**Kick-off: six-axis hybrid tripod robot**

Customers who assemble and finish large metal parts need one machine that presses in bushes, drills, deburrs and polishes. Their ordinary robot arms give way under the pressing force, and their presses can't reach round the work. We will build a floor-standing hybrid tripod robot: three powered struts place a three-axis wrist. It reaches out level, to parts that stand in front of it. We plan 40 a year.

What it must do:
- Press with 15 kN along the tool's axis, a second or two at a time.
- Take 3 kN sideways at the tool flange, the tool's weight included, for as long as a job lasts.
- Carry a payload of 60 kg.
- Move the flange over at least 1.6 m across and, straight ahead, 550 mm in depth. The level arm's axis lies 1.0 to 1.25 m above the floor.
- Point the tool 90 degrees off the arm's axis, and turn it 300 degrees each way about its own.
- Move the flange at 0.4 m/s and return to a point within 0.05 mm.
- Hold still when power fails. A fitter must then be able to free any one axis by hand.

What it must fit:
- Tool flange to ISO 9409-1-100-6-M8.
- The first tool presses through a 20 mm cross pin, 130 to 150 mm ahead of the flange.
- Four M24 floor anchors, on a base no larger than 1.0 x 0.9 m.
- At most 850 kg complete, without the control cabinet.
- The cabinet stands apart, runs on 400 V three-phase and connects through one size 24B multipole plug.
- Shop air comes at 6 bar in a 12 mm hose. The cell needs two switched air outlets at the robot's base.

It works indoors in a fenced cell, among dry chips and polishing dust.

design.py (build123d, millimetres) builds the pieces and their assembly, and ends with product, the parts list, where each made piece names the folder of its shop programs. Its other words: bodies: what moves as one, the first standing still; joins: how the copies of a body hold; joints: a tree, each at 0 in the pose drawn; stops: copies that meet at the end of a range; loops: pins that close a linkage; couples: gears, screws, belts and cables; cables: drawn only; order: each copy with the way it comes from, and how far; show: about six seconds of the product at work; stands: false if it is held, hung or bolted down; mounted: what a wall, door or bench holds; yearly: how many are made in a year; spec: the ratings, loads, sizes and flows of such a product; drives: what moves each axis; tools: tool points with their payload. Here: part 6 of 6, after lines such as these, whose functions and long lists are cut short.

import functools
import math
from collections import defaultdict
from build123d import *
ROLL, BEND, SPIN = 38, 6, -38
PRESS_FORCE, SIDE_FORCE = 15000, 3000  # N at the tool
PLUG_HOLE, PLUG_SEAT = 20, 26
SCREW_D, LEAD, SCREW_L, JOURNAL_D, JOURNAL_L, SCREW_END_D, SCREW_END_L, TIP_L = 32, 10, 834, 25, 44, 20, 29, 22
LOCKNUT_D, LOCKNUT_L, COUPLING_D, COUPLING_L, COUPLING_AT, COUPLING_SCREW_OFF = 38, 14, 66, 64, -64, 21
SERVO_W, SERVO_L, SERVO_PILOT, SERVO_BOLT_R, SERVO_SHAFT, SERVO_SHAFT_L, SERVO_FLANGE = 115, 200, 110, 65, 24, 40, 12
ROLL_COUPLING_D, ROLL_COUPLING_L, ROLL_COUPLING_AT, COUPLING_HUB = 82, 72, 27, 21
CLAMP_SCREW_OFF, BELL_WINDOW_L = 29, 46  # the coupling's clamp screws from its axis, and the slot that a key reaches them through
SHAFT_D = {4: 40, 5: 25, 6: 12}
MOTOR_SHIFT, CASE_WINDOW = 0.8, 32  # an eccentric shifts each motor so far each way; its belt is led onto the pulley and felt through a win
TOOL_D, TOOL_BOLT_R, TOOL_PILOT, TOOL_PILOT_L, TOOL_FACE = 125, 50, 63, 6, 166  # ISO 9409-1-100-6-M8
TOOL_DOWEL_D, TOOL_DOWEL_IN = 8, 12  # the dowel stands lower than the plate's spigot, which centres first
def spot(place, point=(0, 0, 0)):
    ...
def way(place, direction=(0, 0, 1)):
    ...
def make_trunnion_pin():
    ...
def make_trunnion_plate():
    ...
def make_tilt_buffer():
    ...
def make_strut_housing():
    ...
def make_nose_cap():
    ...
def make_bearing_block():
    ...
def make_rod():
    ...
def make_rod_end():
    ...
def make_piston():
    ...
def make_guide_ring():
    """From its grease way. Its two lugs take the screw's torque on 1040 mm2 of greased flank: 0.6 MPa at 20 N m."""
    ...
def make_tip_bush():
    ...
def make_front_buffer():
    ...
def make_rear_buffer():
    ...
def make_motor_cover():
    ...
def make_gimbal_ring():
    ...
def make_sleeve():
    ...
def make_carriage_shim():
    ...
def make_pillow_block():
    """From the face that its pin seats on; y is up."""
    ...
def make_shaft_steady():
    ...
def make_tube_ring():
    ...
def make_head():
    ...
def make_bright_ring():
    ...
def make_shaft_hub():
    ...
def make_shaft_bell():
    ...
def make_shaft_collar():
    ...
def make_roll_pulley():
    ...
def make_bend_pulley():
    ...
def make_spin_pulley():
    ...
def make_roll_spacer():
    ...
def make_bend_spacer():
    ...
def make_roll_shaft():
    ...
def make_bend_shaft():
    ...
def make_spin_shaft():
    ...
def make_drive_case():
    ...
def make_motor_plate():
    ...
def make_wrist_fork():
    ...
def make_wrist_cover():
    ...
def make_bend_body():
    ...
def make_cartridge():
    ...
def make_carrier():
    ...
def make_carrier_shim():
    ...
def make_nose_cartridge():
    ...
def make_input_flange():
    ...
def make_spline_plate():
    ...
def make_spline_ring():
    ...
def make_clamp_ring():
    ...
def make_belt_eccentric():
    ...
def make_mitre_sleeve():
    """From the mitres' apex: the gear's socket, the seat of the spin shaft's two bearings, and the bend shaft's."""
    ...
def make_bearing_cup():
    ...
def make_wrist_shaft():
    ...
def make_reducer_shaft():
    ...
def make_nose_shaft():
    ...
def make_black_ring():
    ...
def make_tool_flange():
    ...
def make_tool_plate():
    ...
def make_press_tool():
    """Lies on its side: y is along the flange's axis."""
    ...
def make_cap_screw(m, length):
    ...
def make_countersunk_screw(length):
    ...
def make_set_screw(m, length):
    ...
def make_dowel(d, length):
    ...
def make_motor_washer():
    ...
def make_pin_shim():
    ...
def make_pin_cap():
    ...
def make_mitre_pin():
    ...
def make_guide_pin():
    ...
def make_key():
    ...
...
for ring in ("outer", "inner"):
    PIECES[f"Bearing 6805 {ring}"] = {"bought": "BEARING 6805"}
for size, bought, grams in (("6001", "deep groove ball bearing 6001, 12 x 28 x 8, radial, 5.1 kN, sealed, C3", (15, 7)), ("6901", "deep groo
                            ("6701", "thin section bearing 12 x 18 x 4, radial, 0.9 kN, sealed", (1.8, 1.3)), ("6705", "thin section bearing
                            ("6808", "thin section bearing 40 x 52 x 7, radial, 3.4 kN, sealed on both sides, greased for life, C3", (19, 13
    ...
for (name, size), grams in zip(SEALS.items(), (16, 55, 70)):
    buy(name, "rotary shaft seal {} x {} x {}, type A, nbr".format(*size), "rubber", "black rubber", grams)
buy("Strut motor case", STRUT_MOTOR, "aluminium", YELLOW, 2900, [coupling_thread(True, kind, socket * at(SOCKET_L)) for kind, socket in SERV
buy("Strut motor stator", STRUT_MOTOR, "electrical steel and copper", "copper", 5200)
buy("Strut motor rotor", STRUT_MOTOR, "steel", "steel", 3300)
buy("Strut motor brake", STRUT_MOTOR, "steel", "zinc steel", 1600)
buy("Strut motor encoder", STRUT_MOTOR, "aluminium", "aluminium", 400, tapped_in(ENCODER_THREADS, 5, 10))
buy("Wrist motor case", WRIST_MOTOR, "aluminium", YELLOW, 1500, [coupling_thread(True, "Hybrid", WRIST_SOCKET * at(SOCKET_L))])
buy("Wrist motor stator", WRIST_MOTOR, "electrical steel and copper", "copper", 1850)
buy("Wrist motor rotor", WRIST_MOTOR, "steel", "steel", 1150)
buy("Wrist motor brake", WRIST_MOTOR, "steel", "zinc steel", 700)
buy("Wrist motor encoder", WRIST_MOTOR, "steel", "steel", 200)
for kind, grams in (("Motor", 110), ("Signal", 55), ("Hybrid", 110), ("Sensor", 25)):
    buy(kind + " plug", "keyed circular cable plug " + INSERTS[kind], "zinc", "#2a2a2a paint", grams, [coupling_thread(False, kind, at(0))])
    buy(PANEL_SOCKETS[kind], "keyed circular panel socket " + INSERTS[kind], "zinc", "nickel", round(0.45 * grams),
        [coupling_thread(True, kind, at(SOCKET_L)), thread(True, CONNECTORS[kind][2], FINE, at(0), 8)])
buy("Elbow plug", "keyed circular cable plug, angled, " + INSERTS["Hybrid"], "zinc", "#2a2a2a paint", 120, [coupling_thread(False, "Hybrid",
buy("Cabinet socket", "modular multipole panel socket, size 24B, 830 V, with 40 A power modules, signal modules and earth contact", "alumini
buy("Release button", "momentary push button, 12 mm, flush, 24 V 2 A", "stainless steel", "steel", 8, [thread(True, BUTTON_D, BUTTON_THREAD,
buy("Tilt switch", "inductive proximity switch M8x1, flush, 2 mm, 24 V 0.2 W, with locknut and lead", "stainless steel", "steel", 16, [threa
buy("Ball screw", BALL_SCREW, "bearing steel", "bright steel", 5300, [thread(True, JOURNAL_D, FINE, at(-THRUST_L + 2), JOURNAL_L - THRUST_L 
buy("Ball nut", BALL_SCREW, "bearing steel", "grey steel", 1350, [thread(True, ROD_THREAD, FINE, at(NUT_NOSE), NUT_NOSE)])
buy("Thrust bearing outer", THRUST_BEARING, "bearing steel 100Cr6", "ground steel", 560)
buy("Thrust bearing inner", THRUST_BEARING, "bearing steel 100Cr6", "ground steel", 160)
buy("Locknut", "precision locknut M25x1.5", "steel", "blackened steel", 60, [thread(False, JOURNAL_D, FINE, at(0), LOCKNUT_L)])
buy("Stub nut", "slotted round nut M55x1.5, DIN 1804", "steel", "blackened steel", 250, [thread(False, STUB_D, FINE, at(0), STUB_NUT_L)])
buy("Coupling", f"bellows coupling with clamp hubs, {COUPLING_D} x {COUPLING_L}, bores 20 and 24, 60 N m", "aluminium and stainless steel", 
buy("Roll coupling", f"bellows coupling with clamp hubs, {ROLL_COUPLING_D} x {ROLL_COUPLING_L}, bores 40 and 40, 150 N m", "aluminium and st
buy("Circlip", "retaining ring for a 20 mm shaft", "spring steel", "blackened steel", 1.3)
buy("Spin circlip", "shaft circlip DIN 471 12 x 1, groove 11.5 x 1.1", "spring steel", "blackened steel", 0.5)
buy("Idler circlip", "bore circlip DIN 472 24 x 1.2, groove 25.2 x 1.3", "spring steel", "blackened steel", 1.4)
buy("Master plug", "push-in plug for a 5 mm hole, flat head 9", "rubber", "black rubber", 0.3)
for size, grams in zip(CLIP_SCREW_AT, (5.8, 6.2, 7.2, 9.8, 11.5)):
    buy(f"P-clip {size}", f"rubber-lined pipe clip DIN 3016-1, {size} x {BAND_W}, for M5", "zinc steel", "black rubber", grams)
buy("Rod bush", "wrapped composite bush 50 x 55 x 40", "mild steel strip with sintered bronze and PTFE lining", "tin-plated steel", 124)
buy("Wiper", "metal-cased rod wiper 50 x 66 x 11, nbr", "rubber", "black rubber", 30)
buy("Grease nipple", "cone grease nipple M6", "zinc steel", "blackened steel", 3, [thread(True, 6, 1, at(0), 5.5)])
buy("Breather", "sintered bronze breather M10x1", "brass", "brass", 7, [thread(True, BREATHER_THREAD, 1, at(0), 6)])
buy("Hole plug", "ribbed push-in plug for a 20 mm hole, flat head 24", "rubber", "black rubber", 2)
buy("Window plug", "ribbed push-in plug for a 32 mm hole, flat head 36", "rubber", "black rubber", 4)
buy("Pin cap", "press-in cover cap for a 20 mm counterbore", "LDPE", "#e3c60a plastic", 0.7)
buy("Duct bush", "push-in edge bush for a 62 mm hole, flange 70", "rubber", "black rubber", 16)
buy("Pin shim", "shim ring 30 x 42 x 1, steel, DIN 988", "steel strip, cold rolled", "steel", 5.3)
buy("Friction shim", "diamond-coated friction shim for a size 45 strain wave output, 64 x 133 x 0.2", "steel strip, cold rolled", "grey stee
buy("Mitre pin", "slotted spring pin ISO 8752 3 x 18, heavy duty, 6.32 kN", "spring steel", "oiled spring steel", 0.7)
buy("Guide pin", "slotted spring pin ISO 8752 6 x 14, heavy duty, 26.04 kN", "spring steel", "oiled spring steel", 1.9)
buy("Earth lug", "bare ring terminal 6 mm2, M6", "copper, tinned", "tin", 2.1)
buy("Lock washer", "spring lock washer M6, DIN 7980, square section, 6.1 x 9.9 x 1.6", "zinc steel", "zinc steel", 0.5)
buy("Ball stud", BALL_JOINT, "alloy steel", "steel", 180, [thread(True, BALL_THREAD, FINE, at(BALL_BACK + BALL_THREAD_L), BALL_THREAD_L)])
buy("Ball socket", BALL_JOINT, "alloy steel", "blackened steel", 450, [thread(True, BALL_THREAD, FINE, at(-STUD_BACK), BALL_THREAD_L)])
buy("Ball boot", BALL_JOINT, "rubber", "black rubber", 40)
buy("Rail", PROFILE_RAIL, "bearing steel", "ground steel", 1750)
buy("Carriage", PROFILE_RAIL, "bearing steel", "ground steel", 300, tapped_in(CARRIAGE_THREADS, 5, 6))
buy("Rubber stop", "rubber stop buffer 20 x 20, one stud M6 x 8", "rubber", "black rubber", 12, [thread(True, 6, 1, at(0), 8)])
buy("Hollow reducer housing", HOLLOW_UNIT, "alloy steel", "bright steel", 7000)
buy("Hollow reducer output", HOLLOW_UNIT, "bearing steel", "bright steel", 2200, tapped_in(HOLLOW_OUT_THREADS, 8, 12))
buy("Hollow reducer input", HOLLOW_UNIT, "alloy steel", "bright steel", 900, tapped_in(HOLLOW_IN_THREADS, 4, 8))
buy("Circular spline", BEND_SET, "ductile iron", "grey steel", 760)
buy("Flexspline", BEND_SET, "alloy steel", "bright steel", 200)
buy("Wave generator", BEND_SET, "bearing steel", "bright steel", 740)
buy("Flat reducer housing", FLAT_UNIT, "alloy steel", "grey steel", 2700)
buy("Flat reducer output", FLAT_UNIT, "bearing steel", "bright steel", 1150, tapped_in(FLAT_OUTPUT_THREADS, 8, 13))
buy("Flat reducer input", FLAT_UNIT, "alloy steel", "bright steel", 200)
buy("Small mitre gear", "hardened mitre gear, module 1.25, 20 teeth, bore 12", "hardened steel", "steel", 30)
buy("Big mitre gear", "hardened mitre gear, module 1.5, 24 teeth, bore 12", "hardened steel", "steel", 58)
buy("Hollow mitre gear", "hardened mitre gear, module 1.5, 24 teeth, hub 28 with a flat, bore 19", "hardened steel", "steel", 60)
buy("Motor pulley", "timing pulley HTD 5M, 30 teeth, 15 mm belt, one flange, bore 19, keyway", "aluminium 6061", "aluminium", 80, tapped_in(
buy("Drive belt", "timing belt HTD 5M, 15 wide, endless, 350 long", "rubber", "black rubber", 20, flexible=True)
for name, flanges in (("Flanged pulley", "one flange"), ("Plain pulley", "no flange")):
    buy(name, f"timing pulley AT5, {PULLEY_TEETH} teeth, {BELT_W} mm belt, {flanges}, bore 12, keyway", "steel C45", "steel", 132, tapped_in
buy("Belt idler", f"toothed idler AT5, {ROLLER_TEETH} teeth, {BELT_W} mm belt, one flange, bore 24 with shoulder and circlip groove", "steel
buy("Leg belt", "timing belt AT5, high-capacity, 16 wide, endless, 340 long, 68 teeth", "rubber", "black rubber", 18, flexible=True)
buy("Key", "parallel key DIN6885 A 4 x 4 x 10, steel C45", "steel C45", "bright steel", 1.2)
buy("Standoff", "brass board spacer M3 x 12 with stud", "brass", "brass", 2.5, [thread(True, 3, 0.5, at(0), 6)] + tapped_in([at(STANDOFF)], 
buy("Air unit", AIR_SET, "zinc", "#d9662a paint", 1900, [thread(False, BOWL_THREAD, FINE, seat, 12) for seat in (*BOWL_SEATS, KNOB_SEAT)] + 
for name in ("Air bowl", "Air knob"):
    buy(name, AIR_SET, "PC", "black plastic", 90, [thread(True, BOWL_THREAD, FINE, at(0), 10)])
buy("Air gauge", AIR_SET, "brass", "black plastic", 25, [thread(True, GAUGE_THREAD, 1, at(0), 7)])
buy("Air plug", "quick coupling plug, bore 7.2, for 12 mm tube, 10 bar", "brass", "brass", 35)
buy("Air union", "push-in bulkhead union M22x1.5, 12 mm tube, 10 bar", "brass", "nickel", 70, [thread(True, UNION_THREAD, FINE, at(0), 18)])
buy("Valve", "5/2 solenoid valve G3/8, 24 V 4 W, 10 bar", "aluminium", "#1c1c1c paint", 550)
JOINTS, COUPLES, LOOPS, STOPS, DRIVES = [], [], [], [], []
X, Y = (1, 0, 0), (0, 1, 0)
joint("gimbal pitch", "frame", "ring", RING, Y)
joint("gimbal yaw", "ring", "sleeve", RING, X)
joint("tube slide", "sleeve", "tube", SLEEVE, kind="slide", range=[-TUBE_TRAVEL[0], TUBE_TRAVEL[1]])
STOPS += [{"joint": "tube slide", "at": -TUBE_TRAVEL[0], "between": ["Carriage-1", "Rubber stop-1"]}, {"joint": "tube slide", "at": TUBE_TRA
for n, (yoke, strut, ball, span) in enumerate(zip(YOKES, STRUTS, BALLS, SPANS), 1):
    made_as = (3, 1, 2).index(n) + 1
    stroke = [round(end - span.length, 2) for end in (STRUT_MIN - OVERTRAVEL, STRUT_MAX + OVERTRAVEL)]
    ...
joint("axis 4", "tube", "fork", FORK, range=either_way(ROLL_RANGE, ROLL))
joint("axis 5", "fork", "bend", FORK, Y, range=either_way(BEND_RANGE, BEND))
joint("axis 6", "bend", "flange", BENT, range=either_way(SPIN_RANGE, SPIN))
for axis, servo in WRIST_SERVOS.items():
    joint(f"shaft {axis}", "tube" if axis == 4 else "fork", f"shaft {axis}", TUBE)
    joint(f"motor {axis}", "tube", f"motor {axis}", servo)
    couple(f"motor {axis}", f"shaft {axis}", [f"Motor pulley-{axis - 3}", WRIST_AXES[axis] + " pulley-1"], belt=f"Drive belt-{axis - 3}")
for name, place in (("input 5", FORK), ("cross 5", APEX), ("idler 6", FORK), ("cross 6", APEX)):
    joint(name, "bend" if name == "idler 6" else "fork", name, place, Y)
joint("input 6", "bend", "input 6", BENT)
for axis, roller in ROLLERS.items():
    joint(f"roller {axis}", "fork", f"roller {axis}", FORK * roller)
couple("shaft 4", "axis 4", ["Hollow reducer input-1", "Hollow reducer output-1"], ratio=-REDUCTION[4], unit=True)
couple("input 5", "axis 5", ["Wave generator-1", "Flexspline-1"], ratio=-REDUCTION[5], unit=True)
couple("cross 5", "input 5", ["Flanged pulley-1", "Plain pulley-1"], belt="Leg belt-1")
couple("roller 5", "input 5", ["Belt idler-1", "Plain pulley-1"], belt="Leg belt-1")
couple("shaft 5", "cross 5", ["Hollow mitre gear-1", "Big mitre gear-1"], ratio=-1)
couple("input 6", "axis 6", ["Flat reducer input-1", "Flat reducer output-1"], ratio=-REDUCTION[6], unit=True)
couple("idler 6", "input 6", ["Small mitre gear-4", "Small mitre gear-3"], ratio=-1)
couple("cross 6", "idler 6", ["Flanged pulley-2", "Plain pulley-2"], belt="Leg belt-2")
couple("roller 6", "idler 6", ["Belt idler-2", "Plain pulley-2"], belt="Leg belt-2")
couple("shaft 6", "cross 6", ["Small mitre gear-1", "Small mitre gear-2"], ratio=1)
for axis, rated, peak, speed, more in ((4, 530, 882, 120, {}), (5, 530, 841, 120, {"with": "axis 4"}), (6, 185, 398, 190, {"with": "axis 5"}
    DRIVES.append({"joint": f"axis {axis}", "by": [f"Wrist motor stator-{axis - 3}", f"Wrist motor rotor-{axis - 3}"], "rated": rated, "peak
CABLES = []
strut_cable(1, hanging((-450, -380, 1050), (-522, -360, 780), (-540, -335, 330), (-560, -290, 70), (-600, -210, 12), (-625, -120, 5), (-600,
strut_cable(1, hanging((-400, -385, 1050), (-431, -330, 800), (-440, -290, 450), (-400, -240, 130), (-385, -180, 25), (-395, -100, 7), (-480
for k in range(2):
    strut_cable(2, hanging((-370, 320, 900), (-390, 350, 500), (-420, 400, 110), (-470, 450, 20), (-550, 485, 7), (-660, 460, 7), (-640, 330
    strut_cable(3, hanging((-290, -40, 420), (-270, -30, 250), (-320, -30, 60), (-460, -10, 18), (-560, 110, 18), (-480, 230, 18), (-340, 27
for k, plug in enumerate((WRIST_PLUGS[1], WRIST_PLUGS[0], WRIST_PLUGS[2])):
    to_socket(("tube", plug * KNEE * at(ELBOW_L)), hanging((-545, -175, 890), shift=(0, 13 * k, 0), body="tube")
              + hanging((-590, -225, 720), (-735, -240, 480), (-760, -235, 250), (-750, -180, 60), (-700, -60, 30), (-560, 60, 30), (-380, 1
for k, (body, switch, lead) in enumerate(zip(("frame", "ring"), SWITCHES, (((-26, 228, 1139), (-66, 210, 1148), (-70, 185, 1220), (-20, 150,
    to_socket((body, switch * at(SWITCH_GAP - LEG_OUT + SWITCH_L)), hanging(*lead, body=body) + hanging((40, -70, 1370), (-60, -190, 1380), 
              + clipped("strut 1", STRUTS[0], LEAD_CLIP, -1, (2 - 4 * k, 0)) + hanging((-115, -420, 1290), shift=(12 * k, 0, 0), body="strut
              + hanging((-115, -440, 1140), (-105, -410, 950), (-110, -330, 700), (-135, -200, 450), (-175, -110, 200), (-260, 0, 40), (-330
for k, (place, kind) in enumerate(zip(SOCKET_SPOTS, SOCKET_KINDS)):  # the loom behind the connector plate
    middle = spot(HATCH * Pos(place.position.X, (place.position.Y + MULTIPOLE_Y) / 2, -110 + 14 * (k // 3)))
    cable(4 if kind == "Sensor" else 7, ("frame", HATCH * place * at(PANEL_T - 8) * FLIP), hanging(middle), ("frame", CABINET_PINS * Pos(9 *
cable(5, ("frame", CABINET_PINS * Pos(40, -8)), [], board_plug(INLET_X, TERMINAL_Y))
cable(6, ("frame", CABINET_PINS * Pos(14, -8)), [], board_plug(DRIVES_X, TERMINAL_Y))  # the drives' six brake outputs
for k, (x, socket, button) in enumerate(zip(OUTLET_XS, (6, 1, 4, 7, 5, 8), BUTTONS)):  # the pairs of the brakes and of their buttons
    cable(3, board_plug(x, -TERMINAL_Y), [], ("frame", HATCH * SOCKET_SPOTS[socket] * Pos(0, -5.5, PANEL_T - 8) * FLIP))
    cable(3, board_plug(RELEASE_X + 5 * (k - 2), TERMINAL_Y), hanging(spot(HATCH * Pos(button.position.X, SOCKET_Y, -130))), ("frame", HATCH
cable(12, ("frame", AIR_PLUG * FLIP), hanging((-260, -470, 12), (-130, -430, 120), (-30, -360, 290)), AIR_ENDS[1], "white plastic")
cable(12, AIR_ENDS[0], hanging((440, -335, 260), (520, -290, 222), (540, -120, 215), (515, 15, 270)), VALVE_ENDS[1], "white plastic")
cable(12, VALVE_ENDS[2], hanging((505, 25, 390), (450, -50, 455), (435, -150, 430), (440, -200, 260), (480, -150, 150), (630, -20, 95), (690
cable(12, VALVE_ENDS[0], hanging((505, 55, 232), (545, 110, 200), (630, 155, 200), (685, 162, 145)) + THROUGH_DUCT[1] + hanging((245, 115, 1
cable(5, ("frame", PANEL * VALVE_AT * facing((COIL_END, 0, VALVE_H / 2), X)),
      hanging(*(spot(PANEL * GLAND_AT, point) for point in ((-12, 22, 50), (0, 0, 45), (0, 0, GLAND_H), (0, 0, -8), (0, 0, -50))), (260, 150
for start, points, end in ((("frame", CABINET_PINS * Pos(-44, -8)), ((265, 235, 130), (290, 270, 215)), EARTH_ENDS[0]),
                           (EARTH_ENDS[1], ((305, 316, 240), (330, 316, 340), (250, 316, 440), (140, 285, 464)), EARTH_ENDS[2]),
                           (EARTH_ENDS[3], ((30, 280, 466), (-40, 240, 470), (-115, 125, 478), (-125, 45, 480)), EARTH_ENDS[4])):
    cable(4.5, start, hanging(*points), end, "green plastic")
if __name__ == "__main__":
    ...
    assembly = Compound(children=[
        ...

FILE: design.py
        *[place * make_shaft_bell() for place in PLACES["Shaft bell"]],  # Shaft bell
        *[place * make_shaft_hub() for place in PLACES["Shaft hub"]],  # Shaft hub
        *[place * make_coupling(ROLL_COUPLING_D, ROLL_COUPLING_L, SHAFT_D[4], SHAFT_D[4], 10, CLAMP_SCREW_OFF) for place in PLACES["Roll coupling"]],  # Roll coupling
        *[place * make_shaft_steady() for place in PLACES["Shaft steady"]],  # Shaft steady
        *[place * make_head() for place in PLACES["Head"]],  # Head
        *[place * make_tube_ring() for place in PLACES["Tube ring"]],  # Tube ring
        *[place * make_rail() for place in PLACES["Rail"]],  # Rail
        *[place * make_rubber_stop() for place in PLACES["Rubber stop"]],  # Rubber stop
        *[place * make_carriage() for place in PLACES["Carriage"]],  # Carriage
        *[place * make_sleeve() for place in PLACES["Sleeve"]],  # Sleeve
        *[place * make_carriage_shim() for place in PLACES["Carriage shim"]],  # Carriage shim
        *[place * make_gimbal_ring() for place in PLACES["Gimbal ring"]],  # Gimbal ring
        *[place * make_trunnion_pin() for place in PLACES["Trunnion pin"]],  # Trunnion pin
        *[place * make_pin_shim() for place in PLACES["Pin shim"]],  # Pin shim
        *[place * make_pin_cap() for place in PLACES["Pin cap"]],  # Pin cap
        *[place * make_pillow_block() for place in PLACES["Pillow block"]],  # Pillow block
        *[place * make_tilt_switch() for place in PLACES["Tilt switch"]],  # Tilt switch
        *[place * make_roll_shaft() for place in PLACES["Roll shaft"]],  # Roll shaft
        *[place * make_roll_spacer() for place in PLACES["Roll spacer"]],  # Roll spacer
        *[place * make_shaft_collar() for place in PLACES["Shaft collar"]],  # Shaft collar
        *[place * make_bright_ring() for place in PLACES["Bright ring"]],  # Bright ring
        *[place * make_hole_plug(PLUG_HOLE) for place in PLACES["Hole plug"]],  # Hole plug
        *[place * make_friction_shim() for place in PLACES["Friction shim"]],  # Friction shim
        *[place * make_wrist_fork() for place in PLACES["Wrist fork"]],  # Wrist fork
        *[place * make_bend_shaft() for place in PLACES["Bend shaft"]],  # Bend shaft
        *[place * make_bend_spacer() for place in PLACES["Bend spacer"]],  # Bend spacer
        *[place * make_spin_shaft() for place in PLACES["Spin shaft"]],  # Spin shaft
        *[place * make_hollow_mitre() for place in PLACES["Hollow mitre gear"]],  # Hollow mitre gear
        *[place * make_bearing_cup() for place in PLACES["Bearing cup"]],  # Bearing cup
        *[place * make_small_mitre() for place in PLACES["Small mitre gear"]],  # Small mitre gear
        *[place * make_mitre_pin() for place in PLACES["Mitre pin"]],  # Mitre pin
        *[place * make_key() for place in PLACES["Key"]],  # Key
        *[place * make_cartridge() for place in PLACES["Cartridge"]],  # Cartridge
        *[place * make_wrist_shaft() for place in PLACES["Wrist shaft"]],  # Wrist shaft
        *[place * make_big_mitre() for place in PLACES["Big mitre gear"]],  # Big mitre gear
        *[place * make_flanged_pulley() for place in PLACES["Flanged pulley"]],  # Flanged pulley
        *[place * make_bend_body() for place in PLACES["Bend body"]],  # Bend body
        *[place * make_flat_housing() for place in PLACES["Flat reducer housing"]],  # Flat reducer housing
        *[place * make_flat_output() for place in PLACES["Flat reducer output"]],  # Flat reducer output
        *[place * make_flat_input() for place in PLACES["Flat reducer input"]],  # Flat reducer input
        *[place * make_black_ring() for place in PLACES["Black ring"]],  # Black ring
        *[place * make_shaft_seal(*SEALS["Flange seal"]) for place in PLACES["Flange seal"]],  # Flange seal
        *[place * make_clamp_ring() for place in PLACES["Clamp ring"]],  # Clamp ring
        *[place * make_spline_ring() for place in PLACES["Spline ring"]],  # Spline ring
        *[place * make_flexspline() for place in PLACES["Flexspline"]],  # Flexspline
        *[place * make_circular_spline() for place in PLACES["Circular spline"]],  # Circular spline
        *[place * make_wave_generator() for place in PLACES["Wave generator"]],  # Wave generator
        *[place * make_spline_plate() for place in PLACES["Spline plate"]],  # Spline plate
        *[place * make_nose_cartridge() for place in PLACES["Nose cartridge"]],  # Nose cartridge
        *[place * make_nose_shaft() for place in PLACES["Nose shaft"]],  # Nose shaft
        *[place * make_tool_flange() for place in PLACES["Tool flange"]],  # Tool flange
        *[place * make_input_flange() for place in PLACES["Input flange"]],  # Input flange
        *[place * make_reducer_shaft() for place in PLACES["Reducer shaft"]],  # Reducer shaft
        *[place * make_plain_pulley() for place in PLACES["Plain pulley"]],  # Plain pulley
        *[place * make_carrier_shim() for place in PLACES["Carrier shim"]],  # Carrier shim
        *[place * make_carrier() for place in PLACES["Carrier"]],  # Carrier
        *[place * make_belt_eccentric() for place in PLACES["Belt eccentric"]],  # Belt eccentric
        *[place * make_belt_idler() for place in PLACES["Belt idler"]],  # Belt idler
        *[place * make_leg_belt() for place in PLACES["Leg belt"]],  # Leg belt
        *[place * make_wrist_cover() for place in PLACES["Wrist cover"]],  # Wrist cover
        *[place * make_drive_case() for place in PLACES["Drive case"]],  # Drive case
        *[place * make_roll_pulley() for place in PLACES["Roll pulley"]],  # Roll pulley
        *[place * make_drive_belt() for place in PLACES["Drive belt"]],  # Drive belt
        *[place * make_bend_pulley() for place in PLACES["Bend pulley"]],  # Bend pulley
        *[place * make_spin_pulley() for place in PLACES["Spin pulley"]],  # Spin pulley
        *[place * make_motor_plate() for place in PLACES["Motor plate"]],  # Motor plate
        *[place * make_wrist_motor_case() for place in PLACES["Wrist motor case"]],  # Wrist motor case
        *[place * make_wrist_motor_stator() for place in PLACES["Wrist motor stator"]],  # Wrist motor stator
        *[place * make_wrist_motor_rotor() for place in PLACES["Wrist motor rotor"]],  # Wrist motor rotor
        *[place * make_wrist_motor_brake() for place in PLACES["Wrist motor brake"]],  # Wrist motor brake
        *[place * make_wrist_motor_encoder() for place in PLACES["Wrist motor encoder"]],  # Wrist motor encoder
        *[place * make_motor_pulley() for place in PLACES["Motor pulley"]],  # Motor pulley
        *[place * make_motor_washer() for place in PLACES["Motor washer"]],  # Motor washer
        *[place * make_hole_plug(CASE_WINDOW) for place in PLACES["Window plug"]],  # Window plug
        *[place * make_ball_stud() for place in PLACES["Ball stud"]],  # Ball stud
        *[place * make_ball_socket() for place in PLACES["Ball socket"]],  # Ball socket
        *[place * make_boot() for place in PLACES["Ball boot"]],  # Ball boot
        *[place * make_piston() for place in PLACES["Piston"]],  # Piston
        *[place * make_guide_ring() for place in PLACES["Guide ring"]],  # Guide ring
        *[place * make_guide_pin() for place in PLACES["Guide pin"]],  # Guide pin
        *[place * make_bearing_block() for place in PLACES["Bearing block"]],  # Bearing block
        *[place * make_rear_buffer() for place in PLACES["Rear buffer"]],  # Rear buffer
        *[place * make_nose_cap() for place in PLACES["Nose cap"]],  # Nose cap
        *[place * make_front_buffer() for place in PLACES["Front buffer"]],  # Front buffer
        *[place * make_rod_bush() for place in PLACES["Rod bush"]],  # Rod bush
        *[place * make_wiper() for place in PLACES["Wiper"]],  # Wiper
        *[place * make_strut_motor_case() for place in PLACES["Strut motor case"]],  # Strut motor case
        *[place * make_strut_motor_stator() for place in PLACES["Strut motor stator"]],  # Strut motor stator
        *[place * make_strut_motor_rotor() for place in PLACES["Strut motor rotor"]],  # Strut motor rotor
        *[place * make_strut_motor_brake() for place in PLACES["Strut motor brake"]],  # Strut motor brake
        *[place * make_strut_motor_encoder() for place in PLACES["Strut motor encoder"]],  # Strut motor encoder
        *[place * make_ball_screw() for place in PLACES["Ball screw"]],  # Ball screw
        *[place * make_ball_nut() for place in PLACES["Ball nut"]],  # Ball nut
        *[place * make_coupling(COUPLING_D, COUPLING_L, SCREW_END_D, SERVO_SHAFT, 8, COUPLING_SCREW_OFF) for place in PLACES["Coupling"]],  # Coupling
        *[place * make_tip_bush() for place in PLACES["Tip bush"]],  # Tip bush
        *[place * make_circlip(SCREW_END_D, SCREW_END_D - 1, 1.2) for place in PLACES["Circlip"]],  # Circlip
        *[place * make_spin_clip_ring() for place in PLACES["Spin circlip"]],  # Spin circlip
        *[place * make_idler_clip_ring() for place in PLACES["Idler circlip"]],  # Idler circlip
        *[place * make_master_plug() for place in PLACES["Master plug"]],  # Master plug
        *[place * make_tilt_buffer() for place in PLACES["Tilt buffer"]],  # Tilt buffer
        *[place * make_mitre_sleeve() for place in PLACES["Mitre sleeve"]],  # Mitre sleeve
        *[place * make_rod() for place in PLACES["Rod"]],  # Rod
        *[place * make_thrust_outer() for place in PLACES["Thrust bearing outer"]],  # Thrust bearing outer
        *[place * make_thrust_inner() for place in PLACES["Thrust bearing inner"]],  # Thrust bearing inner
        *[place * make_locknut(JOURNAL_D, LOCKNUT_D, LOCKNUT_L) for place in PLACES["Locknut"]],  # Locknut
        *[place * make_strut_housing() for place in PLACES["Strut housing"]],  # Strut housing
        *[place * make_rod_end() for place in PLACES["Rod end"]],  # Rod end
        *[place * make_motor_cover() for place in PLACES["Motor cover"]],  # Motor cover
        *[place * make_grease_nipple() for place in PLACES["Grease nipple"]],  # Grease nipple
        *[place * make_breather() for place in PLACES["Breather"]],  # Breather
        *[place * make_trunnion_plate() for place in PLACES["Trunnion plate"]],  # Trunnion plate

        *[place * make_tool_plate() for place in PLACES["Tool plate"]],  # Tool plate
        *[place * make_press_tool() for place in PLACES["Press tool"]],  # Press tool
        *[place * make_plug("Signal") for place in PLACES["Signal plug"]],  # Signal plug
        *[place * make_plug("Motor") for place in PLACES["Motor plug"]],  # Motor plug
        *[place * make_plug("Hybrid") for place in PLACES["Hybrid plug"]],  # Hybrid plug
        *[place * make_plug("Sensor") for place in PLACES["Sensor plug"]],  # Sensor plug
        *[place * make_elbow_plug() for place in PLACES["Elbow plug"]],  # Elbow plug
        *[place * make_air_plug() for place in PLACES["Air plug"]],  # Air plug
        *[place * make_inner_ring(*BEARINGS["6001"]) for place in PLACES["Bearing 6001 inner"]],  # Bearing 6001 inner
        *[place * make_outer_ring(*BEARINGS["6001"]) for place in PLACES["Bearing 6001 outer"]],  # Bearing 6001 outer
        *[place * make_inner_ring(*BEARINGS["6901"]) for place in PLACES["Bearing 6901 inner"]],  # Bearing 6901 inner
        *[place * make_outer_ring(*BEARINGS["6901"]) for place in PLACES["Bearing 6901 outer"]],  # Bearing 6901 outer
        *[place * make_inner_ring(*BEARINGS["6701"]) for place in PLACES["Bearing 6701 inner"]],  # Bearing 6701 inner
        *[place * make_outer_ring(*BEARINGS["6701"]) for place in PLACES["Bearing 6701 outer"]],  # Bearing 6701 outer
        *[place * make_inner_ring(*BEARINGS["6705"]) for place in PLACES["Bearing 6705 inner"]],  # Bearing 6705 inner
        *[place * make_outer_ring(*BEARINGS["6705"]) for place in PLACES["Bearing 6705 outer"]],  # Bearing 6705 outer
        *[place * make_inner_ring(*BEARINGS["6805"]) for place in PLACES["Bearing 6805 inner"]],  # Bearing 6805 inner
        *[place * make_outer_ring(*BEARINGS["6805"]) for place in PLACES["Bearing 6805 outer"]],  # Bearing 6805 outer
        *[place * make_inner_ring(*BEARINGS["6808"]) for place in PLACES["Bearing 6808 inner"]],  # Bearing 6808 inner
        *[place * make_outer_ring(*BEARINGS["6808"]) for place in PLACES["Bearing 6808 outer"]],  # Bearing 6808 outer
        *[place * make_inner_ring(*BEARINGS["71816"]) for place in PLACES["Bearing 71816 inner"]],  # Bearing 71816 inner
        *[place * make_outer_ring(*BEARINGS["71816"]) for place in PLACES["Bearing 71816 outer"]],  # Bearing 71816 outer
        *[place * make_inner_ring(*BEARINGS["71822"]) for place in PLACES["Bearing 71822 inner"]],  # Bearing 71822 inner
        *[place * make_outer_ring(*BEARINGS["71822"]) for place in PLACES["Bearing 71822 outer"]],  # Bearing 71822 outer
        *[place * make_taper_cone(*BEARINGS["32006"]) for place in PLACES["Bearing 32006 inner"]],  # Bearing 32006 inner
        *[place * make_taper_cup(*BEARINGS["32006"]) for place in PLACES["Bearing 32006 outer"]],  # Bearing 32006 outer
        *[place * make_taper_cone(*BEARINGS["32011"]) for place in PLACES["Bearing 32011 inner"]],  # Bearing 32011 inner
        *[place * make_taper_cup(*BEARINGS["32011"]) for place in PLACES["Bearing 32011 outer"]],  # Bearing 32011 outer
        *[place * make_needles(*BEARINGS["TA1212"]) for place in PLACES["Bearing TA1212 inner"]],  # Bearing TA1212 inner
        *[place * make_needle_cup(*BEARINGS["TA1212"]) for place in PLACES["Bearing TA1212 outer"]],  # Bearing TA1212 outer
        *[place * make_needles(*BEARINGS["TA2520"]) for place in PLACES["Bearing TA2520 inner"]],  # Bearing TA2520 inner
        *[place * make_needle_cup(*BEARINGS["TA2520"]) for place in PLACES["Bearing TA2520 outer"]],  # Bearing TA2520 outer
        *[place * make_dowel(TOOL_DOWEL_D, 16) for place in PLACES["Dowel 8x16"]],  # Dowel 8x16
        *[place * make_dowel(10, 24) for place in PLACES["Dowel 10x24"]],  # Dowel 10x24
        *[place * make_dowel(12, 30) for place in PLACES["Dowel 12x30"]],  # Dowel 12x30
        *[place * make_cap_screw(3, 6) for place in PLACES["Screw M3x6"]],  # Screw M3x6
        *[place * make_cap_screw(4, 8) for place in PLACES["Screw M4x8"]],  # Screw M4x8
        *[place * make_cap_screw(4, 10) for place in PLACES["Screw M4x10"]],  # Screw M4x10
        *[place * make_cap_screw(4, 12) for place in PLACES["Screw M4x12"]],  # Screw M4x12
        *[place * make_cap_screw(4, 20) for place in PLACES["Screw M4x20"]],  # Screw M4x20
        *[place * make_cap_screw(4, 25) for place in PLACES["Screw M4x25"]],  # Screw M4x25
        *[place * make_cap_screw(5, 10) for place in PLACES["Screw M5x10"]],  # Screw M5x10
        *[place * make_cap_screw(5, 12) for place in PLACES["Screw M5x12"]],  # Screw M5x12
        *[place * make_cap_screw(5, 16) for place in PLACES["Screw M5x16"]],  # Screw M5x16
        *[place * make_cap_screw(5, 20) for place in PLACES["Screw M5x20"]],  # Screw M5x20
        *[place * make_cap_screw(6, 12) for place in PLACES["Screw M6x12"]],  # Screw M6x12
        *[place * make_cap_screw(6, 16) for place in PLACES["Screw M6x16"]],  # Screw M6x16
        *[place * make_cap_screw(6, 20) for place in PLACES["Screw M6x20"]],  # Screw M6x20
        *[place * make_cap_screw(6, 25) for place in PLACES["Screw M6x25"]],  # Screw M6x25
        *[place * make_cap_screw(6, 30) for place in PLACES["Screw M6x30"]],  # Screw M6x30
        *[place * make_cap_screw(6, 35) for place in PLACES["Screw M6x35"]],  # Screw M6x35
        *[place * make_cap_screw(6, 40) for place in PLACES["Screw M6x40"]],  # Screw M6x40
        *[place * make_cap_screw(6, 45) for place in PLACES["Screw M6x45"]],  # Screw M6x45
        *[place * make_cap_screw(8, 16) for place in PLACES["Screw M8x16"]],  # Screw M8x16
        *[place * make_cap_screw(8, 20) for place in PLACES["Screw M8x20"]],  # Screw M8x20
        *[place * make_cap_screw(8, 25) for place in PLACES["Screw M8x25"]],  # Screw M8x25
        *[place * make_cap_screw(8, 30) for place in PLACES["Screw M8x30"]],  # Screw M8x30
        *[place * make_cap_screw(10, 25) for place in PLACES["Screw M10x25"]],  # Screw M10x25
        *[place * make_cap_screw(12, 30) for place in PLACES["Screw M12x30"]],  # Screw M12x30
        *[place * make_cap_screw(12, 35) for place in PLACES["Screw M12x35"]],  # Screw M12x35
        *[place * make_cap_screw(12, 40) for place in PLACES["Screw M12x40"]],  # Screw M12x40
        *[place * make_countersunk_screw(30) for place in PLACES["Countersunk screw M6x30"]],  # Countersunk screw M6x30
        *[place * make_set_screw(4, 5) for place in PLACES["Set screw M4x5"]],  # Set screw M4x5
        *[place * make_set_screw(4, 6) for place in PLACES["Set screw M4x6"]],  # Set screw M4x6
        *[place * make_set_screw(6, 6) for place in PLACES["Set screw M6x6"]],  # Set screw M6x6
        *[place * make_p_clip(8) for place in PLACES["P-clip 8"]],  # P-clip 8
        *[place * make_p_clip(9) for place in PLACES["P-clip 9"]],  # P-clip 9
        *[place * make_p_clip(12) for place in PLACES["P-clip 12"]],  # P-clip 12
        *[place * make_p_clip(20) for place in PLACES["P-clip 20"]],  # P-clip 20
        *[place * make_p_clip(25) for place in PLACES["P-clip 25"]],  # P-clip 25
    ])

product = {
    "name": "Six-axis hybrid tripod robot",
    "yearly": 40,
    "pieces": PIECES,
    "bodies": dict(BODIES),
    "joins": JOINS,
    "joints": JOINTS,
    "stops": STOPS,
    "loops": LOOPS,
    "couples": COUPLES,
    "drives": DRIVES,
    "tools": [{"on": "Tool flange-1", "at": spot(TOOL, (0, 0, TOOL_FACE)), "payload_kg": 60}],
    "cables": CABLES,
    "order": ORDER,
    "show": [
        {"move": {"axis 1": -330, "axis 2": -250, "axis 3": -200, "axis 4": -ROLL, "axis 5": 70}, "seconds": 1.5},
        {"move": {"axis 1": -150, "axis 2": 60, "axis 3": -130, "axis 4": 60, "axis 5": 50, "axis 6": 150}, "seconds": 1.5},
        {"move": {"axis 1": 100, "axis 2": 40, "axis 3": 170, "axis 4": -90, "axis 5": -50, "axis 6": -120}, "seconds": 1.5},
        {"move": {"axis 1": 0, "axis 2": 0, "axis 3": 0, "axis 4": 0, "axis 5": 0, "axis 6": 0}, "seconds": 1.5},
    ],
    "stands": False,
    "mounted": ["Floor plate-1"],
    "spec": {"grams": 750000,  # an estimate: 550 kg of robot and 200 kg of pedestal and tool
             "volts": 400, "mates": [["Tool flange-1", "PCD 100"]],
             "loads": [{"on": "Press tool-1", "newtons": PRESS_FORCE, "way": way(TOOL, (0, 0, -1))}, {"on": "Tool flange-1", "newtons": SIDE_FORCE, "way": way(TOOL, Y)}]},
}
